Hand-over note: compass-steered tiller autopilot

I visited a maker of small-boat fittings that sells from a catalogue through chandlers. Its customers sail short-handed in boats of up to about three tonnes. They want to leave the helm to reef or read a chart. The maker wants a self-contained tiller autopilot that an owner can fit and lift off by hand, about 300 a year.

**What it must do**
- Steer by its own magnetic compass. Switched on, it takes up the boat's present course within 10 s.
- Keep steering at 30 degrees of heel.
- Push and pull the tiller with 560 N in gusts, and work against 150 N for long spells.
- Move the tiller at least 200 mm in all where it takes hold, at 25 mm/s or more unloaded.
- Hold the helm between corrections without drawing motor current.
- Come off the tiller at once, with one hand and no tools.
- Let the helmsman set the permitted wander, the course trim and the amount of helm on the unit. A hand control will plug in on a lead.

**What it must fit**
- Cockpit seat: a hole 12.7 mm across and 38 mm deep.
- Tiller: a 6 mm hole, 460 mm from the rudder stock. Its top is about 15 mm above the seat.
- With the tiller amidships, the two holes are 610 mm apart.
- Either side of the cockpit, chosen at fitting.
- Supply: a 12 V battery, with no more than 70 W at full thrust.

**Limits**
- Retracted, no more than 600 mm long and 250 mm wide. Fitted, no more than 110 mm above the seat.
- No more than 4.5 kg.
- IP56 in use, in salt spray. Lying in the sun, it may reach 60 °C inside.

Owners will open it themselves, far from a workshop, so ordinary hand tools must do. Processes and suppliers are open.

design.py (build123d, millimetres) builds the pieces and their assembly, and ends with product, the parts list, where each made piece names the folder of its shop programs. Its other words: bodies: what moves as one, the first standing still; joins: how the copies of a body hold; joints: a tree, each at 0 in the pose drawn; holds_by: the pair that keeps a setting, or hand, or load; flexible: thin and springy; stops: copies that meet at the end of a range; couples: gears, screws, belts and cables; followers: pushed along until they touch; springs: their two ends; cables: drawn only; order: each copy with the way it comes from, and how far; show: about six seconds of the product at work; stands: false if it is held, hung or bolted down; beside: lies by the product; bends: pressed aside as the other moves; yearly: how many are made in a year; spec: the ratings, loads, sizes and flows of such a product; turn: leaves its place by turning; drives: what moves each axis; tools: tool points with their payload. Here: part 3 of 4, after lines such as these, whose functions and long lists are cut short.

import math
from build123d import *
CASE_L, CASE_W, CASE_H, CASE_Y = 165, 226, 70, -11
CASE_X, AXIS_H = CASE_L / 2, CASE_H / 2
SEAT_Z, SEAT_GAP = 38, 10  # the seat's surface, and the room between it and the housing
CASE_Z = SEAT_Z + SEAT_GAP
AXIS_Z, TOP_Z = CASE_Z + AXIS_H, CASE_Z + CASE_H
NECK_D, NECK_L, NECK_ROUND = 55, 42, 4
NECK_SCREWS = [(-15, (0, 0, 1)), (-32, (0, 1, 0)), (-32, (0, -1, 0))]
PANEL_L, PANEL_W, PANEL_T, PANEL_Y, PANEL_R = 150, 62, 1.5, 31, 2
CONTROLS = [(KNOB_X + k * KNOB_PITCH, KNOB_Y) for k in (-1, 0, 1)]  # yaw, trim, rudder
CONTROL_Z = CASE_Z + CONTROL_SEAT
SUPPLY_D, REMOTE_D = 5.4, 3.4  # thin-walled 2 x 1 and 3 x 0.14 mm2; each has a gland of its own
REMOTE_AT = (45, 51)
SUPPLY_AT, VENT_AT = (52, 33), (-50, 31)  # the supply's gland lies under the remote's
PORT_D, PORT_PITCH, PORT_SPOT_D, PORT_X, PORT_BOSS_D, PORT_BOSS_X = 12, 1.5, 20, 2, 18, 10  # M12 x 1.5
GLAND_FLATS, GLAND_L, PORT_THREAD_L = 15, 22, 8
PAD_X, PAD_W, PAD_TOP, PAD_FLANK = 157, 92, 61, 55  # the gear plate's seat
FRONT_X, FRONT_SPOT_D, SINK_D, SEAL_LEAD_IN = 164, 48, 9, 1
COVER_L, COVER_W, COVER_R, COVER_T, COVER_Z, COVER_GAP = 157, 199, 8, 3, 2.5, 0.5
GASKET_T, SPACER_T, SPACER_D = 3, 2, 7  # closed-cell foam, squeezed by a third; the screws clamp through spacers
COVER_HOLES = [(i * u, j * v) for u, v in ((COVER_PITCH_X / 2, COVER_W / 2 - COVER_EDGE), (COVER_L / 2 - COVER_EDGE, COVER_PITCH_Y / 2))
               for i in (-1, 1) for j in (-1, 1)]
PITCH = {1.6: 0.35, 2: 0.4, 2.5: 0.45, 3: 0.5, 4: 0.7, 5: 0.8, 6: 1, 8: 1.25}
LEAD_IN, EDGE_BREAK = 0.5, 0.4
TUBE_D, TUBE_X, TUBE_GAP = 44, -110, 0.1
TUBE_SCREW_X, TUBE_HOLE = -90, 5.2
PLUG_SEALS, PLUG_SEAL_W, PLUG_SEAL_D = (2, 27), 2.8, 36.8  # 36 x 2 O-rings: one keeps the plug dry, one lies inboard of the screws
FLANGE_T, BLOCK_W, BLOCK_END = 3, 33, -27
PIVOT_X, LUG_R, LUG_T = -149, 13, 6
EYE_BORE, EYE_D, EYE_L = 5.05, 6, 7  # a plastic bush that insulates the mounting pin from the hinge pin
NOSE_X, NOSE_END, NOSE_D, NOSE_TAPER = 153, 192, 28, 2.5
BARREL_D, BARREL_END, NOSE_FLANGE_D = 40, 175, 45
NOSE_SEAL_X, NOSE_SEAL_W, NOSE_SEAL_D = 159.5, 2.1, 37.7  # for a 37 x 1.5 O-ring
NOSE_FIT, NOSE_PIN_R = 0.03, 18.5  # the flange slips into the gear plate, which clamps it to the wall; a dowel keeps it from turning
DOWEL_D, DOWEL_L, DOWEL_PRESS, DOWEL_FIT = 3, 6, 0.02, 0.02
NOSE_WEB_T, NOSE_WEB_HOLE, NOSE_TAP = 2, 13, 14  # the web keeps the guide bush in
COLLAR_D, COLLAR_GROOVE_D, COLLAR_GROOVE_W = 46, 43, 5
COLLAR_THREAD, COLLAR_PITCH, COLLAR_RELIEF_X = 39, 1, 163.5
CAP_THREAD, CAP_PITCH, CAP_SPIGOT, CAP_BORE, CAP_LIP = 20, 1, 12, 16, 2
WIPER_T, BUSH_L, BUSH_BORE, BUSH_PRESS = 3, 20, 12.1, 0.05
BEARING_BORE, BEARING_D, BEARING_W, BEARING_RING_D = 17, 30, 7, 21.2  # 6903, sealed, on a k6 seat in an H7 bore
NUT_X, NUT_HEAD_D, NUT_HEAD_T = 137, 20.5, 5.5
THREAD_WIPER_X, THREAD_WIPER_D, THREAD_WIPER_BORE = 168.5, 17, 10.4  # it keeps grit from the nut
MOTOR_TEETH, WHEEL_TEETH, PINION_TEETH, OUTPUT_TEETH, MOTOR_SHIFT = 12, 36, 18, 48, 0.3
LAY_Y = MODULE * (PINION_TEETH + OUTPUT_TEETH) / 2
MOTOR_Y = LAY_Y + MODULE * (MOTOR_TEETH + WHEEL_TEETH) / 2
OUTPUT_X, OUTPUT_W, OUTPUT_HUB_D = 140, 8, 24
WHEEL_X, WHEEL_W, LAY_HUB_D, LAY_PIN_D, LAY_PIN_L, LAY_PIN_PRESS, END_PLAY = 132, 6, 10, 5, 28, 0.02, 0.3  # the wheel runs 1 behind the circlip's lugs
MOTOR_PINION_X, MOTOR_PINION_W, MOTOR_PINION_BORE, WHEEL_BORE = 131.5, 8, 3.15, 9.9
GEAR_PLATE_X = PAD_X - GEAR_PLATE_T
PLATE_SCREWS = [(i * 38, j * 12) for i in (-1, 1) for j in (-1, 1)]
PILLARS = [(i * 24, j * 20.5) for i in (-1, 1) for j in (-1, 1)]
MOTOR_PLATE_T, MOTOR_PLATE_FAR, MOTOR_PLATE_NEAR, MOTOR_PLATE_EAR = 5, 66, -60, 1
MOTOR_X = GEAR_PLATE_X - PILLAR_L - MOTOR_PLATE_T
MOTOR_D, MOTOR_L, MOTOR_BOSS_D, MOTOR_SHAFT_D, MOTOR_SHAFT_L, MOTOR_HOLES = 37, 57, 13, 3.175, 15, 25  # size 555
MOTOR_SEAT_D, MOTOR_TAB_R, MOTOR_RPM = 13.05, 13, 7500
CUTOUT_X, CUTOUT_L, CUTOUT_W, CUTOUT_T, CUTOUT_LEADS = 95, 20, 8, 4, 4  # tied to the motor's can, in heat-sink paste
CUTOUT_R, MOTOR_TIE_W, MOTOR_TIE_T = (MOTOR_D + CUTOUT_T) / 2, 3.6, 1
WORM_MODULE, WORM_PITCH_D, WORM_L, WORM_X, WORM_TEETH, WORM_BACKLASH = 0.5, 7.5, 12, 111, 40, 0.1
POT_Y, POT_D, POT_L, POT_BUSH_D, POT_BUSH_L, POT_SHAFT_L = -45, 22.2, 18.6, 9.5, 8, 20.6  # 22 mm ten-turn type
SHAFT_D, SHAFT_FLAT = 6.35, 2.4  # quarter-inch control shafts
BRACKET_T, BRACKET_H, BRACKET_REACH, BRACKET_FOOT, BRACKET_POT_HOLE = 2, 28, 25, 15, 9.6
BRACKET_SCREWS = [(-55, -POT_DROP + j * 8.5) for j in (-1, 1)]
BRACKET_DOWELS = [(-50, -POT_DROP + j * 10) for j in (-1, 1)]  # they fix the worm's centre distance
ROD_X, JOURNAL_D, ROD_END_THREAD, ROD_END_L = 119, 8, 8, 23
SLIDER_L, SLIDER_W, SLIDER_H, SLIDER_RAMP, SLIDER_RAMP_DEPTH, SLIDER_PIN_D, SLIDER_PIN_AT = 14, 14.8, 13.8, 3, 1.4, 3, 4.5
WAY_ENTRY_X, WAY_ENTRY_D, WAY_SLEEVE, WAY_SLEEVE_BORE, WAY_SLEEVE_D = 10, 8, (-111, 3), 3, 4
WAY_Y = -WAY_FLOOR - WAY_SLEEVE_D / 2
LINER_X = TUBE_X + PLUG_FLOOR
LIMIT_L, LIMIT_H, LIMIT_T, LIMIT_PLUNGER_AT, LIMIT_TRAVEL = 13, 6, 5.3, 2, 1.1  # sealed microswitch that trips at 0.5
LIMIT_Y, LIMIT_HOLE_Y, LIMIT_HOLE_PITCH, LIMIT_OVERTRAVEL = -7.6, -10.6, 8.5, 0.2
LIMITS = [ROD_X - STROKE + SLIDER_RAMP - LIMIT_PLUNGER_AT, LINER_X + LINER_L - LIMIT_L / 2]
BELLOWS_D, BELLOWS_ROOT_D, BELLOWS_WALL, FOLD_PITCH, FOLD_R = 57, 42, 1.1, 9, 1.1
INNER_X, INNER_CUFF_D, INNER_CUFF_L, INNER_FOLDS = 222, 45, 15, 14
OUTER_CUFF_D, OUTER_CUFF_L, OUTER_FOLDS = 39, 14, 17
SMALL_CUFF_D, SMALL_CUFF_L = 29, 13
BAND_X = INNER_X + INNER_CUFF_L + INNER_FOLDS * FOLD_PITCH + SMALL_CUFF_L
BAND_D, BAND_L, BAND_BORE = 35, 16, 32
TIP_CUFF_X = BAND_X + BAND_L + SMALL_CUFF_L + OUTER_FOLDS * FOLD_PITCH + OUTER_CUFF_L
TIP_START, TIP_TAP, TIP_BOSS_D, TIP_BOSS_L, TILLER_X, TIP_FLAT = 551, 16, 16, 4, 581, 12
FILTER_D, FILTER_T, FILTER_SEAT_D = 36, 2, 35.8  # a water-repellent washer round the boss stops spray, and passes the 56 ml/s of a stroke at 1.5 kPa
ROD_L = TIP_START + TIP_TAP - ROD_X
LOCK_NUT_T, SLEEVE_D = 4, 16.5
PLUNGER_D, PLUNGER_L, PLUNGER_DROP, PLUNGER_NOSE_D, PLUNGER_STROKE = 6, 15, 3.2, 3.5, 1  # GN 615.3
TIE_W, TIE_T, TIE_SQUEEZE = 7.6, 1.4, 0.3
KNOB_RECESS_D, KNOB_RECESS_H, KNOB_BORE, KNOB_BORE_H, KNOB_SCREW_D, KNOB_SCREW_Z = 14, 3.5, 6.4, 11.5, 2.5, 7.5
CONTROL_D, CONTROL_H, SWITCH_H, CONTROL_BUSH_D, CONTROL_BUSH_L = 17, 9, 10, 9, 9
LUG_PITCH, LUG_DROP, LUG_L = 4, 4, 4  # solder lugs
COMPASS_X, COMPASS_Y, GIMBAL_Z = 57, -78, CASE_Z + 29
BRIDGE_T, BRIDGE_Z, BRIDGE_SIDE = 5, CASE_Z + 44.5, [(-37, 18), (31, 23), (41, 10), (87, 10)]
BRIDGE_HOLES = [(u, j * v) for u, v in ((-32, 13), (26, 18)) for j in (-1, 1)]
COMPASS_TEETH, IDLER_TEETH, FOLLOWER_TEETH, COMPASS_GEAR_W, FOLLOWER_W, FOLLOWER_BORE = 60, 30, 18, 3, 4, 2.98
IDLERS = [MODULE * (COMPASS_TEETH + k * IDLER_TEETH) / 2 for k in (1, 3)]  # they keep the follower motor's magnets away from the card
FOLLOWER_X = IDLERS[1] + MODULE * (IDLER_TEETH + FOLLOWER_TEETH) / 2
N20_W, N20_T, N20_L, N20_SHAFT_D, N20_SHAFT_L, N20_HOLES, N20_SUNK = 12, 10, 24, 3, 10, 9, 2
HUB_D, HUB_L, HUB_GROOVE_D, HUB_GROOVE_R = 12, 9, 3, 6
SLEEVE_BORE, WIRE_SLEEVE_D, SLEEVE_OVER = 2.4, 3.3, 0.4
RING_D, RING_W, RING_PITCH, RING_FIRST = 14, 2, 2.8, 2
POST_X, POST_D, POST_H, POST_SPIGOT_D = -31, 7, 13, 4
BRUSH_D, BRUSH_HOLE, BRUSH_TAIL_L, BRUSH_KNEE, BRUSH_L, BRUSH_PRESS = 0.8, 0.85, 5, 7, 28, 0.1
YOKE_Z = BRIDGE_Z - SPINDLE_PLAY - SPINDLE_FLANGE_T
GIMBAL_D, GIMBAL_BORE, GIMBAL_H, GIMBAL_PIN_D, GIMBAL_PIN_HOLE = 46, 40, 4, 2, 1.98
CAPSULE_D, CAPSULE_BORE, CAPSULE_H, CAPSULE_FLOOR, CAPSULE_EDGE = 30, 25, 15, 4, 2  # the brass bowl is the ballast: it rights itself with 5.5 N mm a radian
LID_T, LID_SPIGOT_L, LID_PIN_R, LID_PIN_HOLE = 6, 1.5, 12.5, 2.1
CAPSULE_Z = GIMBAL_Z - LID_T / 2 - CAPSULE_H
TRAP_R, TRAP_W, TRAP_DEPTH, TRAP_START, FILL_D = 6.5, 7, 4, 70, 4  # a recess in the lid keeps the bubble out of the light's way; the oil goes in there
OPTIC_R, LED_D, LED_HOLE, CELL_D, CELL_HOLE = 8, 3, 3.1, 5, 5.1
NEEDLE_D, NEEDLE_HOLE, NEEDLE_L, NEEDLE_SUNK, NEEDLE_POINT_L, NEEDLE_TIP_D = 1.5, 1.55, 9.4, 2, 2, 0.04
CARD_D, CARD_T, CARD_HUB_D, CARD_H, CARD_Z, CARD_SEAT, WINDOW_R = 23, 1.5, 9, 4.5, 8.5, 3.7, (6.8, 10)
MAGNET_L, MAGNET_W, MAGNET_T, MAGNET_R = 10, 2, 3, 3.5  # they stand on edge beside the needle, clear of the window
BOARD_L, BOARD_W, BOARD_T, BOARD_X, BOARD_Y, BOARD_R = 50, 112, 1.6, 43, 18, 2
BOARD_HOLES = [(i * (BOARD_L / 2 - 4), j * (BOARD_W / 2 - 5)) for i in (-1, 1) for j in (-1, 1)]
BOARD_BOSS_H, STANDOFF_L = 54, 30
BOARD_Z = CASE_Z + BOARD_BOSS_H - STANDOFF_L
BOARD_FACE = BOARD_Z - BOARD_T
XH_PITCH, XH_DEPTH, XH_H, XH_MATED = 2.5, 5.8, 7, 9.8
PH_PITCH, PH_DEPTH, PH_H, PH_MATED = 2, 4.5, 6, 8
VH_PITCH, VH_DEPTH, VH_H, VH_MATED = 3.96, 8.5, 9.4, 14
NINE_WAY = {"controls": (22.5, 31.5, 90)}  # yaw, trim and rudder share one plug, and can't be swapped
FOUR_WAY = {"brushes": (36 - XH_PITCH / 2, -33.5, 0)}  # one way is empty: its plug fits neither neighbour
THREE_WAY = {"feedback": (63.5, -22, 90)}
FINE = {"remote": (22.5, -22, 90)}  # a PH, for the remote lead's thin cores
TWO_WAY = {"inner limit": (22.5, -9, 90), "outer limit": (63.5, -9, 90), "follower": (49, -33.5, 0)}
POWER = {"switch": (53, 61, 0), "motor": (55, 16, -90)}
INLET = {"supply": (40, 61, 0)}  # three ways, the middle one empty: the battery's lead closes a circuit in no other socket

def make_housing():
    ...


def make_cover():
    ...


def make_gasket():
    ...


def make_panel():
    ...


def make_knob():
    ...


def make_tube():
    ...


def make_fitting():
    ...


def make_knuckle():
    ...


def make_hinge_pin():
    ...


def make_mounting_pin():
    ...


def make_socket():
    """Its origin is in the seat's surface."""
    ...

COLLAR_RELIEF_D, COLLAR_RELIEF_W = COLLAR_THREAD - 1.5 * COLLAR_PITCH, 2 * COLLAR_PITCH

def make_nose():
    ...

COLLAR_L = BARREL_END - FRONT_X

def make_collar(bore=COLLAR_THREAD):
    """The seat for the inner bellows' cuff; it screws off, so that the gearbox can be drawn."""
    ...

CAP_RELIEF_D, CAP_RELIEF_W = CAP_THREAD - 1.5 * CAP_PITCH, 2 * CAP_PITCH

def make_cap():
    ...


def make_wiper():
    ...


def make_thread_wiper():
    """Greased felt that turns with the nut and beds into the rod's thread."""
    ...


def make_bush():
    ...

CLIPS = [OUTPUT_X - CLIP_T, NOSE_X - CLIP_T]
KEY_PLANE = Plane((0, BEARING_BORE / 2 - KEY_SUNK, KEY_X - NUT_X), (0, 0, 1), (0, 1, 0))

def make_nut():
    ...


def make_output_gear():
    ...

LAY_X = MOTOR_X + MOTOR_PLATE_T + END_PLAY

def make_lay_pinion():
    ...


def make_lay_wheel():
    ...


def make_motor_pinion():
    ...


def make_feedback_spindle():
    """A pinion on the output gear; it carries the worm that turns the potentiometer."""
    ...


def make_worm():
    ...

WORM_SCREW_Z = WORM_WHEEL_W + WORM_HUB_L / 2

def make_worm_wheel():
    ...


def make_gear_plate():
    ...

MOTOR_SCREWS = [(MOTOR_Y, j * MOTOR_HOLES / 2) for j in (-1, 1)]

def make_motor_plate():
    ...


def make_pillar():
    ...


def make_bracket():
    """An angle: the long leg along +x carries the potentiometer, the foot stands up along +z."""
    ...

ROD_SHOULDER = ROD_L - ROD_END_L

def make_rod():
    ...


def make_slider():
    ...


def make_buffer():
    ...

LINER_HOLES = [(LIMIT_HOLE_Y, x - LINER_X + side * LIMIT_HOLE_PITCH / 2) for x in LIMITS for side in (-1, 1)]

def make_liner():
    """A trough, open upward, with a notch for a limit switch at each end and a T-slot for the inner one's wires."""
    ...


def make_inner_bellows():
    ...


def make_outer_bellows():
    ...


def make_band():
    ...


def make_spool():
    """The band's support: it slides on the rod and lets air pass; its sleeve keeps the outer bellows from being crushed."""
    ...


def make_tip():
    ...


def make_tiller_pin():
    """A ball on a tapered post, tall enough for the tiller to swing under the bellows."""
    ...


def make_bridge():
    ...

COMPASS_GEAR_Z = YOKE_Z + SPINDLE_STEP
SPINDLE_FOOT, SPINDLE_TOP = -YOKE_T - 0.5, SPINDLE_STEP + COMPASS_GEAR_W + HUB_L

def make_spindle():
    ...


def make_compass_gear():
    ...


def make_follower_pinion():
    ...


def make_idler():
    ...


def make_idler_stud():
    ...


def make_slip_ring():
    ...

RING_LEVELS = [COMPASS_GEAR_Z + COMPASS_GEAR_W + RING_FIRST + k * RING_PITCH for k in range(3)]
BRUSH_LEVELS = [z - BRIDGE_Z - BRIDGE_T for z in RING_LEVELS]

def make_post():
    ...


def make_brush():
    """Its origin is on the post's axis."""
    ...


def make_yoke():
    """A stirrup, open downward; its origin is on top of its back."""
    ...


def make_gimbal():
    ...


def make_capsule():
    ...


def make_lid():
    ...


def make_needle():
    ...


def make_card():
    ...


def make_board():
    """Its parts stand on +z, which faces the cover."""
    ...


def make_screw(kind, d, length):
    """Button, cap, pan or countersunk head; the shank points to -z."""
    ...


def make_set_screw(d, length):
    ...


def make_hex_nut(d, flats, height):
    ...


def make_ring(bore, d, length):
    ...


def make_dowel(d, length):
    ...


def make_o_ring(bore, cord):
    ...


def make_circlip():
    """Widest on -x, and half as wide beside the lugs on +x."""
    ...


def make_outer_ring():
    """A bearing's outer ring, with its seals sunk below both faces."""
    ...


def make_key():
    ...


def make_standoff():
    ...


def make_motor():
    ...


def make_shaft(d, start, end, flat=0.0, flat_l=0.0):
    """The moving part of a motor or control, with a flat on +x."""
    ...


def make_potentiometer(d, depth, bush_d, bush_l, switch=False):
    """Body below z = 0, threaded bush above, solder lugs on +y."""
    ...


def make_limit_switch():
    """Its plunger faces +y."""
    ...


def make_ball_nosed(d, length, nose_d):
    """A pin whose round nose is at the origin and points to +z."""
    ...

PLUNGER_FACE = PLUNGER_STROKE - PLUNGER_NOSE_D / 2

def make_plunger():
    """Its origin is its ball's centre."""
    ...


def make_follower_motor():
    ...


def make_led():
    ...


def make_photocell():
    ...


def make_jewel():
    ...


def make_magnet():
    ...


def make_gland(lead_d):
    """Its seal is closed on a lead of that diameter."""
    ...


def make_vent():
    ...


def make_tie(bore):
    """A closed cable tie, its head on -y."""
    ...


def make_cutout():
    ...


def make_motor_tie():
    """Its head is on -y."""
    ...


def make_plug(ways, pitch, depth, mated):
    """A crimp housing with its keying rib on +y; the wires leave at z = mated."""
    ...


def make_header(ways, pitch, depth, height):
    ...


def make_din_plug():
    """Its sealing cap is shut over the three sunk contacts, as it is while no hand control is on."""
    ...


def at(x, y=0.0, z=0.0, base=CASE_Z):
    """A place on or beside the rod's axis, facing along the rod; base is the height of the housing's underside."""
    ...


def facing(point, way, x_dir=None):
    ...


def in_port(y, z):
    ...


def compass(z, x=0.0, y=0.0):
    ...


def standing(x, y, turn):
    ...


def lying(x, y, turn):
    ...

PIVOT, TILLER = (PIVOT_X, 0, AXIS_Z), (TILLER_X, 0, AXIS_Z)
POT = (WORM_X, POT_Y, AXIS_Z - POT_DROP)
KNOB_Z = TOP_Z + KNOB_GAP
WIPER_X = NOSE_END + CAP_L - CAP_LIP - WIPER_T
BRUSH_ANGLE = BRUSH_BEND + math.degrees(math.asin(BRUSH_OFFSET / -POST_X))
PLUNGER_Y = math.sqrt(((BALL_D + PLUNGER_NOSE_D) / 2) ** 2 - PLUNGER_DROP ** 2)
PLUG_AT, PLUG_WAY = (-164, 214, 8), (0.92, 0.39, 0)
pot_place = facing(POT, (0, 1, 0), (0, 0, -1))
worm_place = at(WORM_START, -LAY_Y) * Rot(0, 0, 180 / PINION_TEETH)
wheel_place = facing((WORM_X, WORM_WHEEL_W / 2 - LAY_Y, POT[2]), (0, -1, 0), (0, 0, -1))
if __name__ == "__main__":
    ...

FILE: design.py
    post_place = compass(BRIDGE_Z + BRIDGE_T, POST_X) * Rot(0, 0, BRUSH_ANGLE)
    board_place = Location((BOARD_X, BOARD_Y, BOARD_Z)) * Rot(0, 180, 0)
    knob, pillar, buffer, slip_ring, brush, magnet = make_knob(), make_pillar(), make_buffer(), make_slip_ring(), make_brush(), make_magnet()
    control = make_potentiometer(CONTROL_D, CONTROL_H, CONTROL_BUSH_D, CONTROL_BUSH_L)
    control_shaft = make_shaft(SHAFT_D, -5, KNOB_Z + KNOB_BORE_H - LEAD_IN - CONTROL_Z, SHAFT_FLAT, 7)
    set_screw, small_tie = make_set_screw(KNOB_SCREW_D, 6), make_tie(SMALL_CUFF_D + 2 * BELLOWS_WALL - TIE_SQUEEZE)
    idler, stud, dowel = make_idler(), make_idler_stud(), make_dowel(DOWEL_D, DOWEL_L)
    assembly = Compound(children=[
        Location((0, 0, CASE_Z)) * make_housing(),  # Housing-1
        Location((CASE_X, CASE_Y, CASE_Z + COVER_Z)) * make_cover(),  # Cover-1
        Location((CASE_X, CASE_Y, CASE_Z + COVER_Z + COVER_T)) * make_gasket(),  # Gasket-1
        *[Location((CASE_X + u, CASE_Y + v, CASE_Z + COVER_Z + COVER_T)) * make_ring(4.3, SPACER_D, SPACER_T) for u, v in COVER_HOLES],  # Cover spacer
        *[facing((CASE_X + u, CASE_Y + v, CASE_Z + COVER_Z), (0, 0, -1)) * make_screw("button", 4, 12) for u, v in COVER_HOLES],  # Cover screw
        in_port(*SUPPLY_AT) * make_gland(SUPPLY_D),  # Cable gland-1
        in_port(*REMOTE_AT) * make_gland(REMOTE_D),  # Remote gland-1
        in_port(*VENT_AT) * make_vent(),  # Vent-1
        facing(PLUG_AT, PLUG_WAY) * make_din_plug(),  # Remote plug-1
        Location((CASE_X, PANEL_Y, TOP_Z - PANEL_T)) * make_panel(),  # Panel-1
        Location((*CONTROLS[0], CONTROL_Z)) * make_potentiometer(CONTROL_D, CONTROL_H + SWITCH_H, CONTROL_BUSH_D, CONTROL_BUSH_L, True),  # Switch potentiometer-1
        Location((*CONTROLS[0], CONTROL_Z)) * control_shaft,  # Switch shaft-1
        *[Location((x, y, CONTROL_Z)) * control for x, y in CONTROLS[1:]],  # Control potentiometer
        *[Location((x, y, CONTROL_Z)) * control_shaft for x, y in CONTROLS[1:]],  # Control shaft
        *[Location((x, y, TOP_Z)) * make_hex_nut(CONTROL_BUSH_D, 11, 2) for x, y in CONTROLS],  # Control nut
        *[Location((x, y, KNOB_Z)) * knob for x, y in CONTROLS],  # Knob
        *[facing((x + SHAFT_FLAT + 6, y, KNOB_Z + KNOB_SCREW_Z), (1, 0, 0)) * set_screw for x, y in CONTROLS],  # Knob screw
        at(TUBE_X) * make_tube(),  # Tail tube-1
        *[facing(Vector(x, 0, AXIS_Z) + Vector(way) * NECK_D / 2, way) * make_screw("pan", 5, 8) for x, way in NECK_SCREWS],  # Neck screw
        at(TUBE_X) * make_fitting(),  # Tail fitting-1
        *[at(TUBE_X + z + PLUG_SEAL_W / 2) * make_o_ring(PLUG_SEAL_D, 2) for z in PLUG_SEALS],  # Tail seal
        *[facing((TUBE_SCREW_X, 0, AXIS_Z + side * TUBE_D / 2), (0, 0, side)) * make_screw("button", 5, 10) for side in (1, -1)],  # Tail screw
        Location(PIVOT) * make_knuckle(),  # Knuckle-1
        Location((PIVOT_X, 0, AXIS_Z + BLOCK_W / 2)) * make_ring(5.3, 12, 1),  # Lug washer-1
        Location((PIVOT_X, 0, AXIS_Z + BLOCK_W / 2 + 1)) * make_screw("button", 5, 10),  # Tail screw-3
        facing(PIVOT, (0, 1, 0)) * make_hinge_pin(),  # Hinge pin-1
        Location(PIVOT) * make_mounting_pin(),  # Mounting pin-1
        facing((PIVOT_X, -EYE_L / 2, AXIS_Z), (0, 1, 0)) * make_ring(EYE_BORE, EYE_D + 0.05, EYE_L),  # Hinge bush-1
        Location((PIVOT_X, 0, SEAT_Z)) * make_socket(),  # Boat socket-1
        at(NOSE_X) * make_nose(),  # Nose-1
        at(NOSE_SEAL_X + NOSE_SEAL_W / 2) * make_o_ring(NOSE_SEAL_D, 1.5),  # Nose seal-1
        at(FRONT_X) * make_collar(),  # Collar-1
        at(FRONT_X + (COLLAR_L - TIE_W) / 2) * make_tie(COLLAR_D - TIE_SQUEEZE),  # Collar clamp-1
        at(NOSE_END) * make_cap(),  # Nose cap-1
        at(WIPER_X) * make_wiper(),  # Rod wiper-1
        at(WIPER_X - BUSH_L) * make_bush(),  # Guide bush-1
        *[at(NOSE_X + k * BEARING_W) * make_ring(BEARING_BORE, BEARING_RING_D, BEARING_W) for k in range(2)],  # Bearing inner ring
        *[at(NOSE_X + k * BEARING_W) * make_outer_ring() for k in range(2)],  # Bearing outer ring
        at(NUT_X) * make_nut(),  # Drive nut-1
        at(THREAD_WIPER_X) * make_thread_wiper(),  # Thread wiper-1
        *[at(x) * make_circlip() for x in CLIPS],  # Circlip
        at(NUT_X) * KEY_PLANE.location * make_key(),  # Key-1
        at(OUTPUT_X) * Rot(0, 0, 90) * make_output_gear(),  # Output gear-1
        at(GEAR_PLATE_X) * make_gear_plate(),  # Gear plate-1
        at(GEAR_PLATE_X, 0, NOSE_PIN_R) * dowel,  # Nose dowel-1
        *[at(FRONT_X, y, z) * make_screw("countersunk", 4, 14) for y, z in PLATE_SCREWS],  # Plate screw
        at(PAD_X - 1 - LAY_PIN_L, LAY_Y) * make_dowel(LAY_PIN_D, LAY_PIN_L),  # Gear pin-1
        at(LAY_X, LAY_Y) * Rot(0, 0, 180 / PINION_TEETH) * make_lay_pinion(),  # Intermediate pinion-1
        at(WHEEL_X, LAY_Y) * make_lay_wheel(),  # Intermediate wheel-1
        *[at(MOTOR_X + MOTOR_PLATE_T, y, z) * pillar for y, z in PILLARS],  # Pillar
        at(MOTOR_X) * make_motor_plate(),  # Motor plate-1
        *[at(MOTOR_X, y, z) * Rot(180, 0, 0) * make_screw("cap", 4, 30) for y, z in PILLARS],  # Pillar screw
        at(MOTOR_X, MOTOR_Y) * make_motor(),  # Motor-1
        at(MOTOR_X, MOTOR_Y) * make_shaft(MOTOR_SHAFT_D, -50, MOTOR_SHAFT_L),  # Motor shaft-1
        at(CUTOUT_X, MOTOR_Y - CUTOUT_R) * make_cutout(),  # Thermal cut-out-1
        at(CUTOUT_X + CUTOUT_L / 2, MOTOR_Y) * make_motor_tie(),  # Motor tie-1
        *[at(MOTOR_X + MOTOR_PLATE_T, y, z) * make_screw("cap", 3, 8) for y, z in MOTOR_SCREWS],  # Motor screw
        at(MOTOR_PINION_X, MOTOR_Y) * Rot(0, 0, 180 / MOTOR_TEETH) * make_motor_pinion(),  # Motor pinion-1
        worm_place * make_feedback_spindle(),  # Feedback spindle-1
        worm_place * make_worm(),  # Feedback worm-1
        wheel_place * make_worm_wheel(),  # Worm wheel-1
        wheel_place * facing((SHAFT_FLAT + 4, 0, WORM_SCREW_Z), (1, 0, 0)) * make_set_screw(3, 4),  # Wheel screw-1
        facing((MOTOR_X, POT_Y + BRACKET_T, POT[2]), (0, -1, 0), (-1, 0, 0)) * make_bracket(),  # Feedback bracket-1
        *[at(MOTOR_X - BRACKET_T, y, z) * dowel for y, z in BRACKET_DOWELS],  # Bracket dowel
        *[at(MOTOR_X - BRACKET_T, y, z) * Rot(180, 0, 0) * make_screw("pan", 3, 6) for y, z in BRACKET_SCREWS],  # Bracket screw
        pot_place * make_potentiometer(POT_D, POT_L, POT_BUSH_D, POT_BUSH_L),  # Feedback potentiometer-1
        pot_place * make_shaft(SHAFT_D, -5, POT_SHAFT_L, SHAFT_FLAT, 11),  # Feedback shaft-1
        pot_place * Pos(0, 0, BRACKET_T) * make_hex_nut(POT_BUSH_D, 12.7, 2.3),  # Feedback nut-1
        at(ROD_X) * make_rod(),  # Rod-1
        Location((ROD_X + SLIDER_L / 2, 0, AXIS_Z)) * Rot(0, 0, -90) * make_slider(),  # Slider-1
        Location((ROD_X + SLIDER_PIN_AT, 0, AXIS_Z - 6)) * make_ring(1.8, SLIDER_PIN_D, 12),  # Slider pin-1
        *[at(x) * buffer for x in (ROD_X + SLIDER_L, LINER_X)],  # Buffer
        at(LINER_X) * make_liner(),  # Liner-1

        at(WAY_SLEEVE[0], WAY_Y) * make_ring(WAY_SLEEVE_BORE, WAY_SLEEVE_D, WAY_SLEEVE[1] - WAY_SLEEVE[0]),  # Limit sleeve-1
        *[Location((x, LIMIT_Y, AXIS_Z)) * make_limit_switch() for x in LIMITS],  # Limit switch
        *[facing((x + LIMIT_PLUNGER_AT, out - SLIDER_W / 2, AXIS_Z), (0, 1, 0)) * make_ball_nosed(2, 2.8, 2) for x, out in zip(LIMITS, (LIMIT_TRAVEL, 0))],  # Limit plunger
        *[Location((LINER_X + z, y, AXIS_Z + LIMIT_T / 2)) * make_screw("pan", 2, 10) for y, z in LINER_HOLES],  # Switch screw
        at(INNER_X) * make_inner_bellows(),  # Inner bellows-1
        at(BAND_X) * make_spool(),  # Band support-1
        at(BAND_X) * make_band(),  # Band-1
        at(TIP_CUFF_X) * Rot(180, 0, 0) * make_outer_bellows(),  # Outer bellows-1
        *[at(x) * small_tie for x in (BAND_X - 1 - TIE_W, BAND_X + BAND_L + 1)],  # Small cuff clamp
        at(TIP_CUFF_X - 1 - TIE_W) * Rot(0, 0, 45) * make_tie(OUTER_CUFF_D + 2 * BELLOWS_WALL - TIE_SQUEEZE),  # Large cuff clamp-1
        at(TIP_START - LOCK_NUT_T) * make_hex_nut(ROD_END_THREAD, 13, LOCK_NUT_T),  # Lock nut-1
        at(TIP_START) * make_tip(),  # End cap-1
        at(TIP_START + TIP_BOSS_L) * make_ring(TIP_BOSS_D, FILTER_D, FILTER_T),  # Breather disc-1
        facing((TILLER_X, PLUNGER_Y, AXIS_Z - PLUNGER_DROP), (0, 1, 0)) * make_plunger(),  # Spring plunger-1
        Location(TILLER) * make_tiller_pin(),  # Tiller pin-1
        compass(BRIDGE_Z) * make_bridge(),  # Compass bridge-1
        *[compass(BRIDGE_Z, u, v) * Rot(180, 0, 0) * make_screw("pan", 3, 10) for u, v in BRIDGE_HOLES],  # Bridge screw
        compass(YOKE_Z) * make_spindle(),  # Compass spindle-1
        compass(YOKE_Z + SPINDLE_FOOT - SLEEVE_OVER) * make_ring(SLEEVE_BORE, WIRE_SLEEVE_D, SPINDLE_TOP - SPINDLE_FOOT + 2 * SLEEVE_OVER),  # Wire sleeve-1
        compass(COMPASS_GEAR_Z) * make_compass_gear(),  # Compass gear-1
        *[compass(z - RING_W / 2) * slip_ring for z in RING_LEVELS],  # Slip ring
        post_place * make_post(),  # Brush post-1
        *[post_place * Pos(0, 0, z) * brush for z in BRUSH_LEVELS],  # Brush
        *[compass(COMPASS_GEAR_Z, u) * Rot(0, 0, turn) * idler for u, turn in zip(IDLERS, (180 / IDLER_TEETH, 0))],  # Idler
        *[compass(BRIDGE_Z + BRIDGE_T, u) * stud for u in IDLERS],  # Idler stud
        compass(BRIDGE_Z, FOLLOWER_X) * make_follower_motor(),  # Follower motor-1
        compass(BRIDGE_Z, FOLLOWER_X) * make_shaft(N20_SHAFT_D, -6, N20_SHAFT_L, 1, 8),  # Follower shaft-1
        *[compass(BRIDGE_Z + BRIDGE_T - N20_SUNK, FOLLOWER_X, side * N20_HOLES / 2) * make_screw("pan", 1.6, 5) for side in (-1, 1)],  # Follower screw
        compass(COMPASS_GEAR_Z, FOLLOWER_X) * Rot(0, 0, 180 / FOLLOWER_TEETH) * make_follower_pinion(),  # Follower pinion-1
        compass(YOKE_Z) * make_yoke(),  # Yoke-1
        compass(GIMBAL_Z) * make_gimbal(),  # Gimbal ring-1
        *[compass(GIMBAL_Z) * facing((side * GIMBAL_BORE / 2, 0, 0), (side, 0, 0)) * make_dowel(GIMBAL_PIN_D, 6) for side in (-1, 1)],  # Outer gimbal pin
        *[compass(GIMBAL_Z) * facing((0, side * LID_PIN_R, 0), (0, side, 0)) * make_dowel(GIMBAL_PIN_D, 10) for side in (-1, 1)],  # Inner gimbal pin
        compass(GIMBAL_Z) * make_lid(),  # Capsule lid-1
        compass(GIMBAL_Z + LID_T / 2, OPTIC_R) * make_photocell(),  # Photoresistor-1
        compass(GIMBAL_Z + LID_T / 2, -TRAP_R) * make_set_screw(FILL_D, 4),  # Fill plug-1
        compass(CAPSULE_Z) * make_capsule(),  # Capsule-1
        compass(CAPSULE_Z - 1, OPTIC_R) * make_led(),  # Compass lamp-1
        compass(CAPSULE_Z + CAPSULE_FLOOR - NEEDLE_SUNK) * make_needle(),  # Pivot needle-1
        compass(CAPSULE_Z + CARD_Z) * make_card(),  # Compass card-1
        compass(CAPSULE_Z + CARD_Z + CARD_SEAT) * make_jewel(),  # Pivot jewel-1
        *[compass(CAPSULE_Z + CARD_Z) * Rot(0, 0, angle) * Pos(MAGNET_R, 0) * magnet for angle in (135, 315)],  # Card magnet
        *[Location((BOARD_X + u, BOARD_Y + v, BOARD_Z)) * make_standoff() for u, v in BOARD_HOLES],  # Standoff
        board_place * make_board(),  # Circuit board-1
        *[board_place * Pos(u, v, BOARD_T) * make_screw("pan", 3, 6) for u, v in BOARD_HOLES],  # Board screw
        standing(*NINE_WAY["controls"]) * make_header(9, XH_PITCH, XH_DEPTH, XH_H),  # Nine-way socket-1
        standing(*NINE_WAY["controls"]) * make_plug(9, XH_PITCH, XH_DEPTH, XH_MATED),  # Nine-way plug-1
        standing(*FOUR_WAY["brushes"]) * make_header(4, XH_PITCH, XH_DEPTH, XH_H),  # Four-way socket-1
        standing(*FOUR_WAY["brushes"]) * make_plug(4, XH_PITCH, XH_DEPTH, XH_MATED),  # Four-way plug-1
        standing(*THREE_WAY["feedback"]) * make_header(3, XH_PITCH, XH_DEPTH, XH_H),  # Three-way socket-1
        standing(*THREE_WAY["feedback"]) * make_plug(3, XH_PITCH, XH_DEPTH, XH_MATED),  # Three-way plug-1
        standing(*FINE["remote"]) * make_header(3, PH_PITCH, PH_DEPTH, PH_H),  # Fine-pitch socket-1
        standing(*FINE["remote"]) * make_plug(3, PH_PITCH, PH_DEPTH, PH_MATED),  # Fine-pitch plug-1
        *[standing(*place) * make_header(2, XH_PITCH, XH_DEPTH, XH_H) for place in TWO_WAY.values()],  # Two-way socket
        *[standing(*place) * make_plug(2, XH_PITCH, XH_DEPTH, XH_MATED) for place in TWO_WAY.values()],  # Two-way plug
        *[lying(*place) * make_header(2, VH_PITCH, VH_DEPTH, VH_H) for place in POWER.values()],  # Power socket
        *[lying(*place) * make_plug(2, VH_PITCH, VH_DEPTH, VH_MATED) for place in POWER.values()],  # Power plug
        lying(*INLET["supply"]) * make_header(3, VH_PITCH, VH_DEPTH, VH_H),  # Supply socket-1
        lying(*INLET["supply"]) * make_plug(3, VH_PITCH, VH_DEPTH, VH_MATED),  # Supply plug-1
    ])


# ================================================================ product
def each(name, count=1, first=1):
    return [f"{name}-{k}" for k in range(first, first + count)]


def ones(*names):
    return [f"{name}-1" for name in names]


def made(folder, material, finish, **more):
    return {"folder": folder, "material": material, "finish": finish, **more}


def stainless(name, **more):
    return {"bought": name, "material": "stainless steel 316", "finish": "stainless steel", **more}


def thread(male, d, pitch, start, end):
    return {"male": male, "d": d, "pitch": pitch, "from": list(start), "to": list(end)}


def put(copies, way=None, travel=30, **more):
    return {"put": [copies] if isinstance(copies, str) else copies, **({"from": way, "travel": travel} if way else {}), **more}


def hinge(name, on, moves, point, axis, **more):
    return {"name": name, "type": "hinge", "on": on, "moves": moves, "at": list(point), "axis": axis, **more}


def slide(name, on, moves, point, axis, span, **more):
    return {"name": name, "type": "slide", "on": on, "moves": moves, "at": list(point), "axis": axis, "range": span, **more}


OCHRE, BLACK, WHITE, GREY, SATIN = "#8a6614 paint", "black plastic", "white plastic", "#6c6b66 plastic", "#1e1f21 paint"
ACETAL, ACRYLIC, BRASS, BRONZE, STEEL = "acetal (POM)", "acrylic", "brass C360", "phosphor bronze", "stainless steel 316"
ALUMINIUM, CASTING, SHEET, SHEET_BRASS = "aluminium 6061-T6", "aluminium A356", "aluminium 5052-H32", "brass C260"
EPDM, NBR, FELT, FOAM, PHENOLIC, BROWN = "rubber EPDM", "rubber NBR", "felt", "foam", "phenolic laminate", "#6b3f22 plastic"
SPRING_STEEL = "stainless spring steel 301"
MOTOR = "DC motor size 555, 12 V 60 W, 7500 rpm, 12 A stalled, windings for 130 C"
FOLLOWER = "gear motor N20, 12 V 0.5 W, 15 rpm"
SWITCH_POT = "sealed potentiometer 10k with 10 A switch and panel O-ring"
CONTROL_POT = "sealed potentiometer 10k with panel O-ring"
FEEDBACK_POT = "ten-turn potentiometer 10k, 22 mm"
LIMIT = "sealed microswitch 12 V 2 A, gold contacts, pin plunger"
GLAND = "cable gland M12 x 1.5 for leads of 3 to 6.5, 15 across flats, IP68, O-ring"
FRONT, BACK, FAR, NEAR, ABOVE, BELOW = [1, 0, 0], [-1, 0, 0], [0, 1, 0], [0, -1, 0], [0, 0, 1], [0, 0, -1]
COMPASS = (COMPASS_X, COMPASS_Y, GIMBAL_Z)
KNOBS = ["yaw knob", "trim knob", "rudder knob"]
KNOB_UNITS = [("Switch potentiometer-1", "Switch shaft-1"), ("Control potentiometer-1", "Control shaft-1"), ("Control potentiometer-2", "Control shaft-2")]
BUSH_THREAD = [thread(True, CONTROL_BUSH_D, 0.75, (0, 0, 0), (0, 0, CONTROL_BUSH_L))]
PORT_THREAD = [thread(True, PORT_D, PORT_PITCH, (0, 0, 0), (0, 0, -PORT_THREAD_L))]
RATED_THRUST, THRUST = 180, 560  # at 2.2 A and at the limit of 5.75 A, less 0.5 A idle, with 0.015 N m an ampere, gears of 90% and a friction of 0.12 in the greased nut
GEAR_RATIO = WHEEL_TEETH / MOTOR_TEETH * OUTPUT_TEETH / PINION_TEETH
DRIVE_VOLTS = 11  # the driver holds the motor's mean voltage to this

CONNECTOR_KINDS = [("Nine-way", NINE_WAY, "XH, 9 ways, 3 A"), ("Four-way", FOUR_WAY, "XH, 4 ways, 3 A"), ("Three-way", THREE_WAY, "XH, 3 ways, 3 A"),
                   ("Two-way", TWO_WAY, "XH, 2 ways, 3 A"), ("Fine-pitch", FINE, "PH, 3 ways, 2 A"),
                   ("Power", POWER, "VH, 2 ways, 10 A"), ("Supply", INLET, "VH, 3 ways, 10 A")]
CONNECTORS = [[f"{kind} socket-{k}", f"{kind} plug-{k}"] for kind, places, _ in CONNECTOR_KINDS for k in range(1, len(places) + 1)]


def cable(d, finish, *runs):
    """A cable through runs of (body, points); it heads from each point's neighbour to the next."""
    stops = [(body, Vector(point)) for body, points in runs for point in points]
    ways = [(b[1] - a[1]).normalized() for a, b in zip(stops, stops[1:])]
    ways = [ways[0], *[(a + b).normalized() for a, b in zip(ways, ways[1:])], ways[-1]]
    return {"d": d, "finish": finish, "through": [[body, [round(v, 2) for v in point], [round(v, 3) for v in way]] for (body, point), way in zip(stops, ways)]}


def loom(d, colours, *route):
    """Wires side by side inside the housing; a point of the route is (x, y, z, the step from one wire to the next)."""
    middle = (len(colours) - 1) / 2
    return [cable(d, f"{colour} plastic", ("housing", [Vector(x, y, z) + Vector(step) * (k - middle) for x, y, z, step in route])) for k, colour in enumerate(colours)]


def from_plug(place, out, ways=0, pitch=XH_PITCH, mated=XH_MATED):
    """Wires leave a standing plug downward, so many ways from its middle, and turn, above the cover, toward the board's edge (out: +1 or -1)."""
    x, y, turn = place
    u, v, step = (out, 0, (0, pitch, 0)) if turn else (0, out, (pitch, 0, 0))
    x, y, top = x + ways * step[0], y + ways * step[1], BOARD_FACE - mated
    return [(x, y, top, step), (x, y, top - 1, step), (x + u * WIRE_BEND, y + v * WIRE_BEND, top - 1 - WIRE_BEND, step)]


def from_power_plug(place, apart=VH_PITCH):
    x, y, turn = place
    u, v, step = (1, 0, (0, apart, 0)) if turn else (0, 1, (apart, 0, 0))
    return [(x + u * reach, y + v * reach, BOARD_FACE - VH_DEPTH / 2, step) for reach in (VH_MATED, VH_MATED + 2)]


def motor_plug(side):
    return [Vector(x, y, z) + Vector(step) * side / 2 for x, y, z, step in from_power_plug(POWER["motor"])]


def cutout_lead(side):
    return [(CUTOUT_X - reach, MOTOR_Y - CUTOUT_R, AXIS_Z + side * CUTOUT_LEADS / 2) for reach in (2, 0)]


def motor_tab(side):
    return [(MOTOR_TABS - reach, MOTOR_Y + side * MOTOR_TAB_R, AXIS_Z) for reach in (4, 0)]


def control_wires(k):
    (x, y), start = CONTROLS[k], from_plug(NINE_WAY["controls"], -1, 3 * (1 - k))
    lugs, run_y, z = y + CONTROL_D / 2 + LUG_L, 26 - 5 * k, CONTROL_Z - LUG_DROP
    across, plug_y = x - 17, start[0][1]
    return loom(WIRE_D, ["red", "yellow", "black"], *start, (13.5, plug_y, CASE_Z + 12, (0, 2, 0)), (13.5, plug_y, CASE_Z + 24, (0, 1.3, 0)),
                (14, plug_y - 2 * (2 - k), CASE_Z + 46, (0, 1.3, 0)), (24, run_y + 6 - 3 * k, z - 2, (0, 1.3, 0)),
                *[(across - 9, run_y + 2, z, (0, 1.3, 0))] * (k > 0), (across, y, z, (-1.3, 0, 0)), (across + 2, lugs + 4, z, (-2, 1, 0)),
                (x - 7, lugs + 9, z, (0, 2.5, 0)), (x, lugs + 2, z, (LUG_PITCH, 0, 0)), (x, lugs, z, (LUG_PITCH, 0, 0)))


def compass_wire(k, colour, *end):
    """From a slip ring up the hub's groove, down the hollow spindle, and in two wide slack turns, which leave the gimbal free, to the capsule."""
    v, top = 0.55 * (k - 1), COMPASS_GEAR_Z + COMPASS_GEAR_W + HUB_L
    place = lambda points: [(COMPASS_X + x, COMPASS_Y + y, z) for x, y, z in points]
    groove, mouth = HUB_D / 2 - 0.9, YOKE_Z + SPINDLE_FOOT - SLEEVE_OVER - 0.3
    turn = [Vector(6.2 - 0.7 * k, 0, mouth - 1.5 - 0.3 * step).rotate(Axis.Z, 60 * step) for step in range(1, 12 + k)]
    return cable(FINE_WIRE_D, f"{colour} plastic", ("compass", place([(groove, v, RING_LEVELS[k]), (groove, v, top - 1), (groove / 2, v, top + 1.9), (0, v, top - 0.5),
                                                              (0, v, COMPASS_GEAR_Z), (0, v, YOKE_Z), (0, v, mouth)])),
                 ("capsule", place([(2.6, v, mouth - 1.6), *turn, *end])))


def lamp_lead(side):
    """From the lid, down the capsule's side, to one of the lamp's leads."""
    return [(9.5, side * 9.5, LID_TOP + 1.2), (11, side * 11, LID_TOP - 2), (11, side * 11, CAPSULE_Z + 3), (9.5, side * 8, CAPSULE_Z - 1),
            (OPTIC_R, side * 1.3, CAPSULE_Z - 1.8)]


WIRE_D, REMOTE_WIRE_D, FINE_WIRE_D, POWER_WIRE_D, WIRE_BEND = 1.2, 1, 0.4, 2, 4.5  # the fine wire is litz of 7 x 0.05
(SUPPLY_Y, SUPPLY_Z), (REMOTE_Y, REMOTE_Z) = ((y, CASE_Z + z) for y, z in (SUPPLY_AT, REMOTE_AT))
SHEATH_END, BARE_END = (28, 60, AXIS_Z), (-77, 206, 3)
SUPPLY_COIL = [(-84, 46, 58), (-123, 48, 30), (-159, 57, 8), (-193, 68, 3), (-228, 77, 3), (-249, 98, 3), (-256, 123, 3), (-248, 156, 3), (-227, 182, 3),
               (-193, 196, 3), (-151, 194, 3), (-118, 176, 3), (-98, 143, 3), (-101, 112, 3), (-127, 89, 3), (-163, 75, 3), (-192, 73, 7), (-218, 90, 7),
               (-236, 120, 7), (-234, 153, 8), (-214, 171, 13), (-180, 167, 16), (-145, 155, 16), (-100, 146, 14), (-64, 143, 7), (-46, 129, 3),
               (-64, 114, 7), (-98, 110, 14), (-155, 113, 14), (-206, 124, 17), (-232, 137, 21), (-239, 163, 19), (-226, 188, 13), (-197, 205, 10),
               (-162, 204, 9), (-123, 207, 6), BARE_END]
REMOTE_COIL = [(-108, 51, 52), (-154, 55, 27), (-196, 65, 13), (-229, 90, 8), (-242, 124, 12), (-240, 158, 12), (-219, 190, 8), (-187, 208, 2),
               (-152, 206, 2), (-124, 201, 2), (-107, 180, 3), (-116, 153, 8), (-148, 132, 3), (-181, 113, 2), (-211, 106, 2), (-228, 119, 2), (-223, 142, 2),
               (-201, 165, 2), (-162, 177, 2), (-121, 170, 8), (-97, 152, 8), (-88, 124, 4), (-100, 99, 7), (-132, 86, 8), (-169, 78, 9), (-205, 85, 12),
               (-230, 108, 13), (-241, 136, 17), (-225, 170, 23), (-194, 197, 15), tuple(Vector(PLUG_AT) - Vector(PLUG_WAY) * 5), PLUG_AT]
LID_TOP, MOTOR_TABS = GIMBAL_Z + LID_T / 2, MOTOR_X - MOTOR_L - 5
YAW_LUGS = CONTROLS[0][1] + CONTROL_D / 2 + LUG_L
BRUSH_TAIL = Vector(COMPASS_X + POST_X, COMPASS_Y) - Vector(BRUSH_TAIL_L, 0).rotate(Axis.Z, BRUSH_ANGLE)
POT_LUGS, LIMIT_LEADS = WORM_X - POT_D / 2 - LUG_L, AXIS_Z + LIMIT_T / 2
FOLLOWER_TABS = (COMPASS_X + FOLLOWER_X, COMPASS_Y, BRIDGE_Z - N20_L - 2)

# Rails: 12 V (10.8 to 15 V) from the boat's battery through the supply lead and its three-way plug, the slow 5 A fuse F1, the yaw knob's switch and Q6,
#   which blocks reversed leads; D1 clamps its surges. 5 V, 60 mA from U3.
# Motor, chopped at 6 A by a shunt, its amplifier U10 and U7: transistor bridge Q2 to Q5 with its drivers U5 and U6, motor plug, two 1 mm2 wires, the red one through the cut-out on its can.
#   Its mean voltage is held to 11 V, and above 5 A to 10 V. U1 rests it for 6 s when its mean current over 22 s passes 2.4 A (U9),
#   or after half a second at the 6 A limit in which the rod has moved less than 2 mm.
# Limit switches, normally closed: each opens one driver's input; two-way plugs. Follower motor, 0.1 A: bridge U4; two-way plug.
# Feedback potentiometer: three-way plug. Its red wire, 5 V, lies on the clockwise end, the upper lug, so that its signal rises as the rod goes out.
# Three controls: one nine-way plug; amplifiers U1 and U2. SW1 on the board sets the side, port or starboard, that the pilot is shipped on.
# Remote lead, fed through 150 ohms in each pole: fine-pitch plug, Q7 and Q8. Its two buttons, or the trim knob in either last division of its scale, alter the course through U9 and the follower.
# There is no brake and no stop button: the screw locks itself, and the yaw knob's off position breaks the supply.
CABLES = [
    cable(SUPPLY_D, "black rubber", ("housing", [SHEATH_END, (15, SUPPLY_Y + 1, SUPPLY_Z), (9, SUPPLY_Y, SUPPLY_Z), (-22, SUPPLY_Y, SUPPLY_Z), (-28, SUPPLY_Y - 0.5, SUPPLY_Z)]),
          ("boat", SUPPLY_COIL)),
    cable(POWER_WIRE_D, "red plastic", ("boat", [BARE_END, (-53, 202, 2), (-34, 182, 1)])),
    cable(POWER_WIRE_D, "black plastic", ("boat", [BARE_END, (-60, 202, 2), (-50, 194, 1)])),
    *loom(POWER_WIRE_D, ["red", "black"], *from_power_plug(INLET["supply"], 2 * VH_PITCH), (40, 85.5, CASE_Z + 27, (4, 0, 0)), (37, 77, AXIS_Z, (2.1, 0, 0)),
          (*SHEATH_END, (1.6, -1.4, 0))),
    cable(REMOTE_D, "#35352f rubber", ("housing", [(14, -22, AXIS_Z - 7), (14, -22, AXIS_Z + 7), (14, -9, AXIS_Z + 20), (19, 6, AXIS_Z + 18), (29, 19, AXIS_Z + 14),
                                                  (29, 35, AXIS_Z + 14), (16, REMOTE_Y - 0.6, REMOTE_Z), *[(x, REMOTE_Y, REMOTE_Z) for x in (9, 2, -16, -22)],
                                                  (-28, REMOTE_Y - 0.5, REMOTE_Z - 0.5), (-58, 40, AXIS_Z + 1)]), ("boat", REMOTE_COIL)),
    *loom(REMOTE_WIRE_D, ["red", "yellow", "black"], *from_plug(FINE["remote"], -1, 0, PH_PITCH, PH_MATED), (13.5, -22, CASE_Z + 14, (0, 2, 0)), (14, -22, CASE_Z + 28, (0, 1, 0))),
    *loom(POWER_WIRE_D, ["red", "red"], *from_power_plug(POWER["switch"]), (53, 87, CASE_Z + 29, (2.4, 0, 0)), (52, 77, CASE_Z + 44, (2.4, 0, 0)),
          *[(CONTROLS[0][0], YAW_LUGS + reach, CONTROL_Z - CONTROL_H - SWITCH_H + LUG_DROP, (2 * LUG_PITCH, 0, 0)) for reach in (3, 0)]),
    cable(POWER_WIRE_D, "red plastic", ("housing", [*motor_plug(-1), (79, 15.5, CASE_Z + 19), (86, 22, AXIS_Z - 7), *cutout_lead(-1)])),
    cable(POWER_WIRE_D, "red plastic", ("housing", [*cutout_lead(1)[::-1], (74, 23.5, AXIS_Z + 5), (57, 19.5, AXIS_Z + 5), (50, 26, AXIS_Z + 2), *motor_tab(-1)])),
    cable(POWER_WIRE_D, "blue plastic", ("housing", [*motor_plug(1), (79, 20.5, CASE_Z + 25), (71, 21, AXIS_Z - 2), (52, 24, AXIS_Z - 3), (40, MOTOR_Y - 1, AXIS_Z), *motor_tab(1)])),
    *[wire for k in range(3) for wire in control_wires(k)],
    *loom(WIRE_D, ["red", "yellow", "black"], *from_plug(THREE_WAY["feedback"], 1), (77, -27, CASE_Z + 9, (1, 1, 0)), (84, -42, CASE_Z + 17, (1, 0, -1)),
          *[(POT_LUGS - reach, POT_Y - LUG_DROP, POT[2], (0, 0, -LUG_PITCH)) for reach in (3, 0)]),
    *loom(WIRE_D, ["white", "white"], *from_plug(TWO_WAY["outer limit"], 1), (78, -13, CASE_Z + 11, (0, 1.3, 0)), (86, -19, CASE_Z + 24, (0, 1.3, 0)),
          (94, -18, AXIS_Z + 8, (0, 1.3, 0)), (108, LIMIT_HOLE_Y, AXIS_Z + 12, (0, 1.3, 0)), (LIMITS[1] - 4, LIMIT_HOLE_Y, AXIS_Z + 8.5, (0, 1.3, 0)),
          *[(LIMITS[1], LIMIT_HOLE_Y, LIMIT_LEADS + reach, (0, 2, 0)) for reach in (2, 0)]),
    *loom(WIRE_D, ["grey", "grey"], *from_plug(TWO_WAY["inner limit"], -1), (13.5, -10, CASE_Z + 12, (0, 1.3, 0)), (14, -16, CASE_Z + 22, (0.5, 1.2, 0)),
          (13.5, -17, AXIS_Z - 4, (1, 0, 0.8)), (9, WAY_Y - 1.5, AXIS_Z, (0, 0, WIRE_D)),
          *[(x, WAY_Y, AXIS_Z, (0, 0, WIRE_D)) for x in (WAY_SLEEVE[1] + 1, WAY_SLEEVE[1] - 4, WAY_SLEEVE[0], LIMITS[0] + LIMIT_L / 2)]),
    *loom(WIRE_D, ["red", "blue"], *from_plug(TWO_WAY["follower"], -1), (62, -46, CASE_Z + 7.5, (1, 1, 0)), (92, -64, CASE_Z + 7.5, (0.6, 1.2, 0)),
          (120, -75, CASE_Z + 7.5, (0, 2, 0)), (128, -77, CASE_Z + 7.5, (0, 2, 0)),
          *[(FOLLOWER_TABS[0], FOLLOWER_TABS[1], FOLLOWER_TABS[2] - reach, (0, 8, 0)) for reach in (2, 0)]),
    *loom(WIRE_D, ["red", "yellow", "black"], *from_plug(FOUR_WAY["brushes"], -1, 0.5), (28, -48, CASE_Z + 11, (1, -1, 0)), (14, -62, CASE_Z + 32, (0.5, -1.2, 0)), (11, -76, CASE_Z + 51, (0, 0, 2)),
          *[(BRUSH_TAIL.X - reach, BRUSH_TAIL.Y - reach / 2, RING_LEVELS[1], (0, 0, RING_PITCH)) for reach in (3, 0)]),
    compass_wire(0, "red", (OPTIC_R - 1.7, -3.7, LID_TOP + 2), (OPTIC_R, -1.5, LID_TOP + 1.5)),
    compass_wire(1, "yellow", (OPTIC_R, 1.5, LID_TOP + 1.5)),
    compass_wire(2, "black", (1.5, 7, LID_TOP + 1.5), (5, 9, LID_TOP + 1.5), *lamp_lead(1)),
    cable(FINE_WIRE_D, "red plastic", ("capsule", [(COMPASS_X + x, COMPASS_Y + y, z) for x, y, z in ((OPTIC_R, -1.5, LID_TOP + 1.5), *lamp_lead(-1))])),
]

product = {
    "name": "Tiller autopilot",
    "yearly": 300,
    "pieces": {
        "Housing": made("housing", CASTING, OCHRE),
        "Cover": made("cover", SHEET, OCHRE),
        "Gasket": made("gasket", FOAM, "black rubber"),  # closed-cell EPDM
        "Panel": made("panel", SHEET, "#1f1a22 paint"),
        "Knob": made("knob", ACETAL, BLACK),
        "Tail tube": made("tail_tube", STEEL, "polished stainless steel"),
        "Tail fitting": made("tail_fitting", ALUMINIUM, SATIN),
        "Knuckle": made("knuckle", ALUMINIUM, SATIN),
        "Hinge pin": made("hinge_pin", STEEL, "stainless steel"),
        "Mounting pin": made("mounting_pin", STEEL, "stainless steel"),
        "Boat socket": made("boat_socket", BRASS, "brass"),
        "Nose": made("nose", ALUMINIUM, OCHRE, threads=[
            thread(False, CAP_THREAD, CAP_PITCH, (0, 0, NOSE_END - NOSE_X), (0, 0, NOSE_END - NOSE_X - NOSE_TAP)),
            thread(True, COLLAR_THREAD, COLLAR_PITCH, (0, 0, BARREL_END - NOSE_X), (0, 0, COLLAR_RELIEF_X + COLLAR_RELIEF_W - NOSE_X))]),
        "Collar": made("collar", ACETAL, BLACK, threads=[thread(False, COLLAR_THREAD, COLLAR_PITCH, (0, 0, 0), (0, 0, COLLAR_L))]),
        "Nose cap": made("nose_cap", STEEL, "stainless steel", threads=[thread(True, CAP_THREAD, CAP_PITCH, (0, 0, -CAP_SPIGOT), (0, 0, -CAP_RELIEF_W))]),
        "Rod wiper": made("rod_wiper", FELT, "grey felt"),
        "Thread wiper": made("thread_wiper", FELT, "grey felt"),
        "Guide bush": made("guide_bush", BRONZE, "bronze"),
        "Drive nut": made("drive_nut", BRONZE, "bronze"),
        "Output gear": made("output_gear", ACETAL, WHITE),
        "Gear plate": made("gear_plate", ALUMINIUM, "aluminium"),
        "Intermediate pinion": made("intermediate_pinion", BRASS, "brass"),
        "Intermediate wheel": made("intermediate_wheel", ACETAL, WHITE),
        "Pillar": made("pillar", ALUMINIUM, "aluminium"),
        "Motor plate": made("motor_plate", ALUMINIUM, "aluminium"),
        "Motor pinion": made("motor_pinion", BRASS, "brass"),
        "Feedback spindle": made("feedback_spindle", BRASS, "brass"),
        "Feedback worm": made("feedback_worm", STEEL, "stainless steel"),
        "Worm wheel": made("worm_wheel", BRASS, "brass"),
        "Feedback bracket": made("feedback_bracket", SHEET, "aluminium"),
        "Slider": made("slider", ACETAL, WHITE),
        "Buffer": made("buffer", NBR, "black rubber"),
        "Liner": made("liner", ACETAL, BLACK),
        "Inner bellows": made("inner_bellows", EPDM, "black rubber"),
        "Outer bellows": made("outer_bellows", EPDM, "black rubber"),
        "Band support": made("band_support", ACETAL, BLACK),
        "Band": made("band", STEEL, "stainless steel"),
        "End cap": made("end_cap", ACETAL, BLACK, threads=[thread(False, ROD_END_THREAD, PITCH[ROD_END_THREAD], (0, 0, 0), (0, 0, TIP_TAP + 2))]),
        "Tiller pin": made("tiller_pin", STEEL, "stainless steel"),
        "Compass bridge": made("compass_bridge", PHENOLIC, BROWN),
        "Compass spindle": made("compass_spindle", BRASS, "brass"),
        "Compass gear": made("compass_gear", PHENOLIC, BROWN),
        "Idler": made("idler", ACETAL, WHITE),
        "Idler stud": made("idler_stud", BRASS, "brass"),
        "Slip ring": made("slip_ring", BRASS, "gold"),
        "Brush post": made("brush_post", PHENOLIC, BROWN),
        "Brush": made("brush", BRONZE, "gold", flexible=True),
        "Follower pinion": made("follower_pinion", BRASS, "brass"),
        "Yoke": made("yoke", SHEET_BRASS, "brass"),
        "Gimbal ring": made("gimbal_ring", BRASS, "brass"),
        "Capsule lid": made("capsule_lid", ACRYLIC, BLACK),
        "Capsule": made("capsule", BRASS, SATIN),  # glued up dry, then filled with silicone oil, less an air bubble; the oil is left out
        "Pivot needle": made("pivot_needle", STEEL, "stainless steel"),
        "Compass card": made("compass_card", ACRYLIC, BLACK),
        "Circuit board": made("circuit_board", "FR4", "green"),
        "Rod": stainless(f"rolled lead screw Tr12 x 2 x {ROD_L}, straightened, with a cross-drilled 8 journal and an M8 end", finish="dark steel",
                         threads=[thread(True, ROD_END_THREAD, PITCH[ROD_END_THREAD], (0, 0, ROD_L), (0, 0, ROD_SHOULDER))]),
        "Cover screw": stainless("ISO7380 M4x12"),
        "Cover spacer": stainless("spacer ring 4.3 x 7 x 2"),
        "Neck screw": stainless("ISO7045 M5x8"),
        "Tail screw": stainless("ISO7380 M5x10"),
        "Plate screw": stainless("ISO10642 M4x14"),
        "Pillar screw": stainless("ISO4762 M4x30"),
        "Motor screw": stainless("ISO4762 M3x8"),
        "Bracket screw": stainless("ISO7045 M3x6"),
        "Board screw": stainless("ISO7045 M3x6"),
        "Bridge screw": stainless("ISO7045 M3x10"),
        "Follower screw": stainless("ISO7045 M1.6x5"),
        "Switch screw": stainless("ISO7045 M2x10"),
        "Knob screw": stainless("ISO4026 M2.5x6"),
        "Wheel screw": stainless("ISO4026 M3x4"),
        "Fill plug": stainless("ISO4026 M4x4"),  # sealed with PTFE tape
        "Lock nut": stainless("ISO4035 M8"),
        "Lug washer": stainless("washer 5.3 x 12 x 1"),
        "Gear pin": stainless("ISO2338 5x28"),
        "Nose dowel": stainless("ISO2338 3x6"),
        "Bracket dowel": stainless("ISO2338 3x6"),
        "Outer gimbal pin": stainless("ISO2338 2x6"),
        "Inner gimbal pin": stainless("ISO2338 2x10"),
        "Slider pin": stainless("spring pin ISO 8752 3 x 12", material=SPRING_STEEL),
        "Key": stainless("parallel key DIN 6885 A 3 x 3 x 8"),
        "Circlip": stainless("circlip DIN 471 17 x 1", material=SPRING_STEEL, flexible=True),
        "Spring plunger": stainless("spring plunger M6 x 15, ball 3.5, stroke 1, 19 to 28 N, locking patch", material="stainless steel 303",
                                    threads=[thread(True, PLUNGER_D, PITCH[PLUNGER_D], (0, 0, PLUNGER_FACE), (0, 0, PLUNGER_FACE + PLUNGER_L))]),
        "Bearing inner ring": stainless("BEARING 6903", material="stainless steel 420"),  # S6903-2RS in 440C
        "Bearing outer ring": stainless("BEARING 6903", material="stainless steel 420"),
        "Hinge bush": {"bought": "plastic plain bearing 5 x 6 x 7", "material": "PA6-GF30", "finish": "grey plastic"},
        "Breather disc": {"bought": "sintered polyethylene filter washer 16 x 36 x 2, water-repellent", "material": "HDPE", "finish": WHITE},
        "Tail seal": {"bought": "ORING 36x2", "material": NBR, "finish": "black rubber"},
        "Nose seal": {"bought": "ORING 37x1.5", "material": NBR, "finish": "black rubber"},
        "Small cuff clamp": {"bought": "cable tie 7.6 x 150, clamp", "material": "PA6", "finish": BLACK, "flexible": True},
        "Large cuff clamp": {"bought": "cable tie 7.6 x 200, clamp", "material": "PA6", "finish": BLACK, "flexible": True},
        # It draws the inner bellows' cuff and bead into the collar's groove; while the cuff is drawn back, it stays on the collar
        "Collar clamp": {"bought": "releasable cable tie 7.6 x 200, clamp", "material": "PA6", "finish": BLACK, "flexible": True},
        "Motor tie": {"bought": "cable tie 3.6 x 200, heat-stabilised, clamp", "material": "PA6", "finish": BLACK, "flexible": True},
        "Thermal cut-out": {"bought": "bimetal motor protector 17AM, opens at 90 C, resets itself, 16 V 20 A, sleeved", "finish": WHITE, "grams": 3},
        "Cable gland": {"bought": GLAND, "material": "PA6", "finish": BLACK, "threads": PORT_THREAD},
        "Remote gland": {"bought": GLAND, "material": "PA6", "finish": BLACK, "threads": PORT_THREAD},
        "Vent": {"bought": "membrane vent M12 x 1.5, IP68, O-ring", "material": "PA6", "finish": BLACK, "threads": PORT_THREAD},
        "Remote plug": {"bought": "DIN cable plug, 3 female contacts, moulded on, with sealing cap, IP67", "material": "PVC", "finish": GREY, "grams": 14},
        "Standoff": {"bought": "hexagon standoff M3 x 30, male and female", "material": BRASS, "finish": "brass",
                     "threads": [thread(False, 3, PITCH[3], (0, 0, 0), (0, 0, 7)), thread(True, 3, PITCH[3], (0, 0, STANDOFF_L), (0, 0, STANDOFF_L + 6))]},
        "Motor": {"bought": MOTOR, "finish": "zinc steel", "grams": 240,
                  "threads": [thread(False, 3, PITCH[3], (0, v, 0), (0, v, -4)) for _, v in MOTOR_SCREWS]},
        "Motor shaft": {"bought": MOTOR, "finish": "steel", "grams": 4},
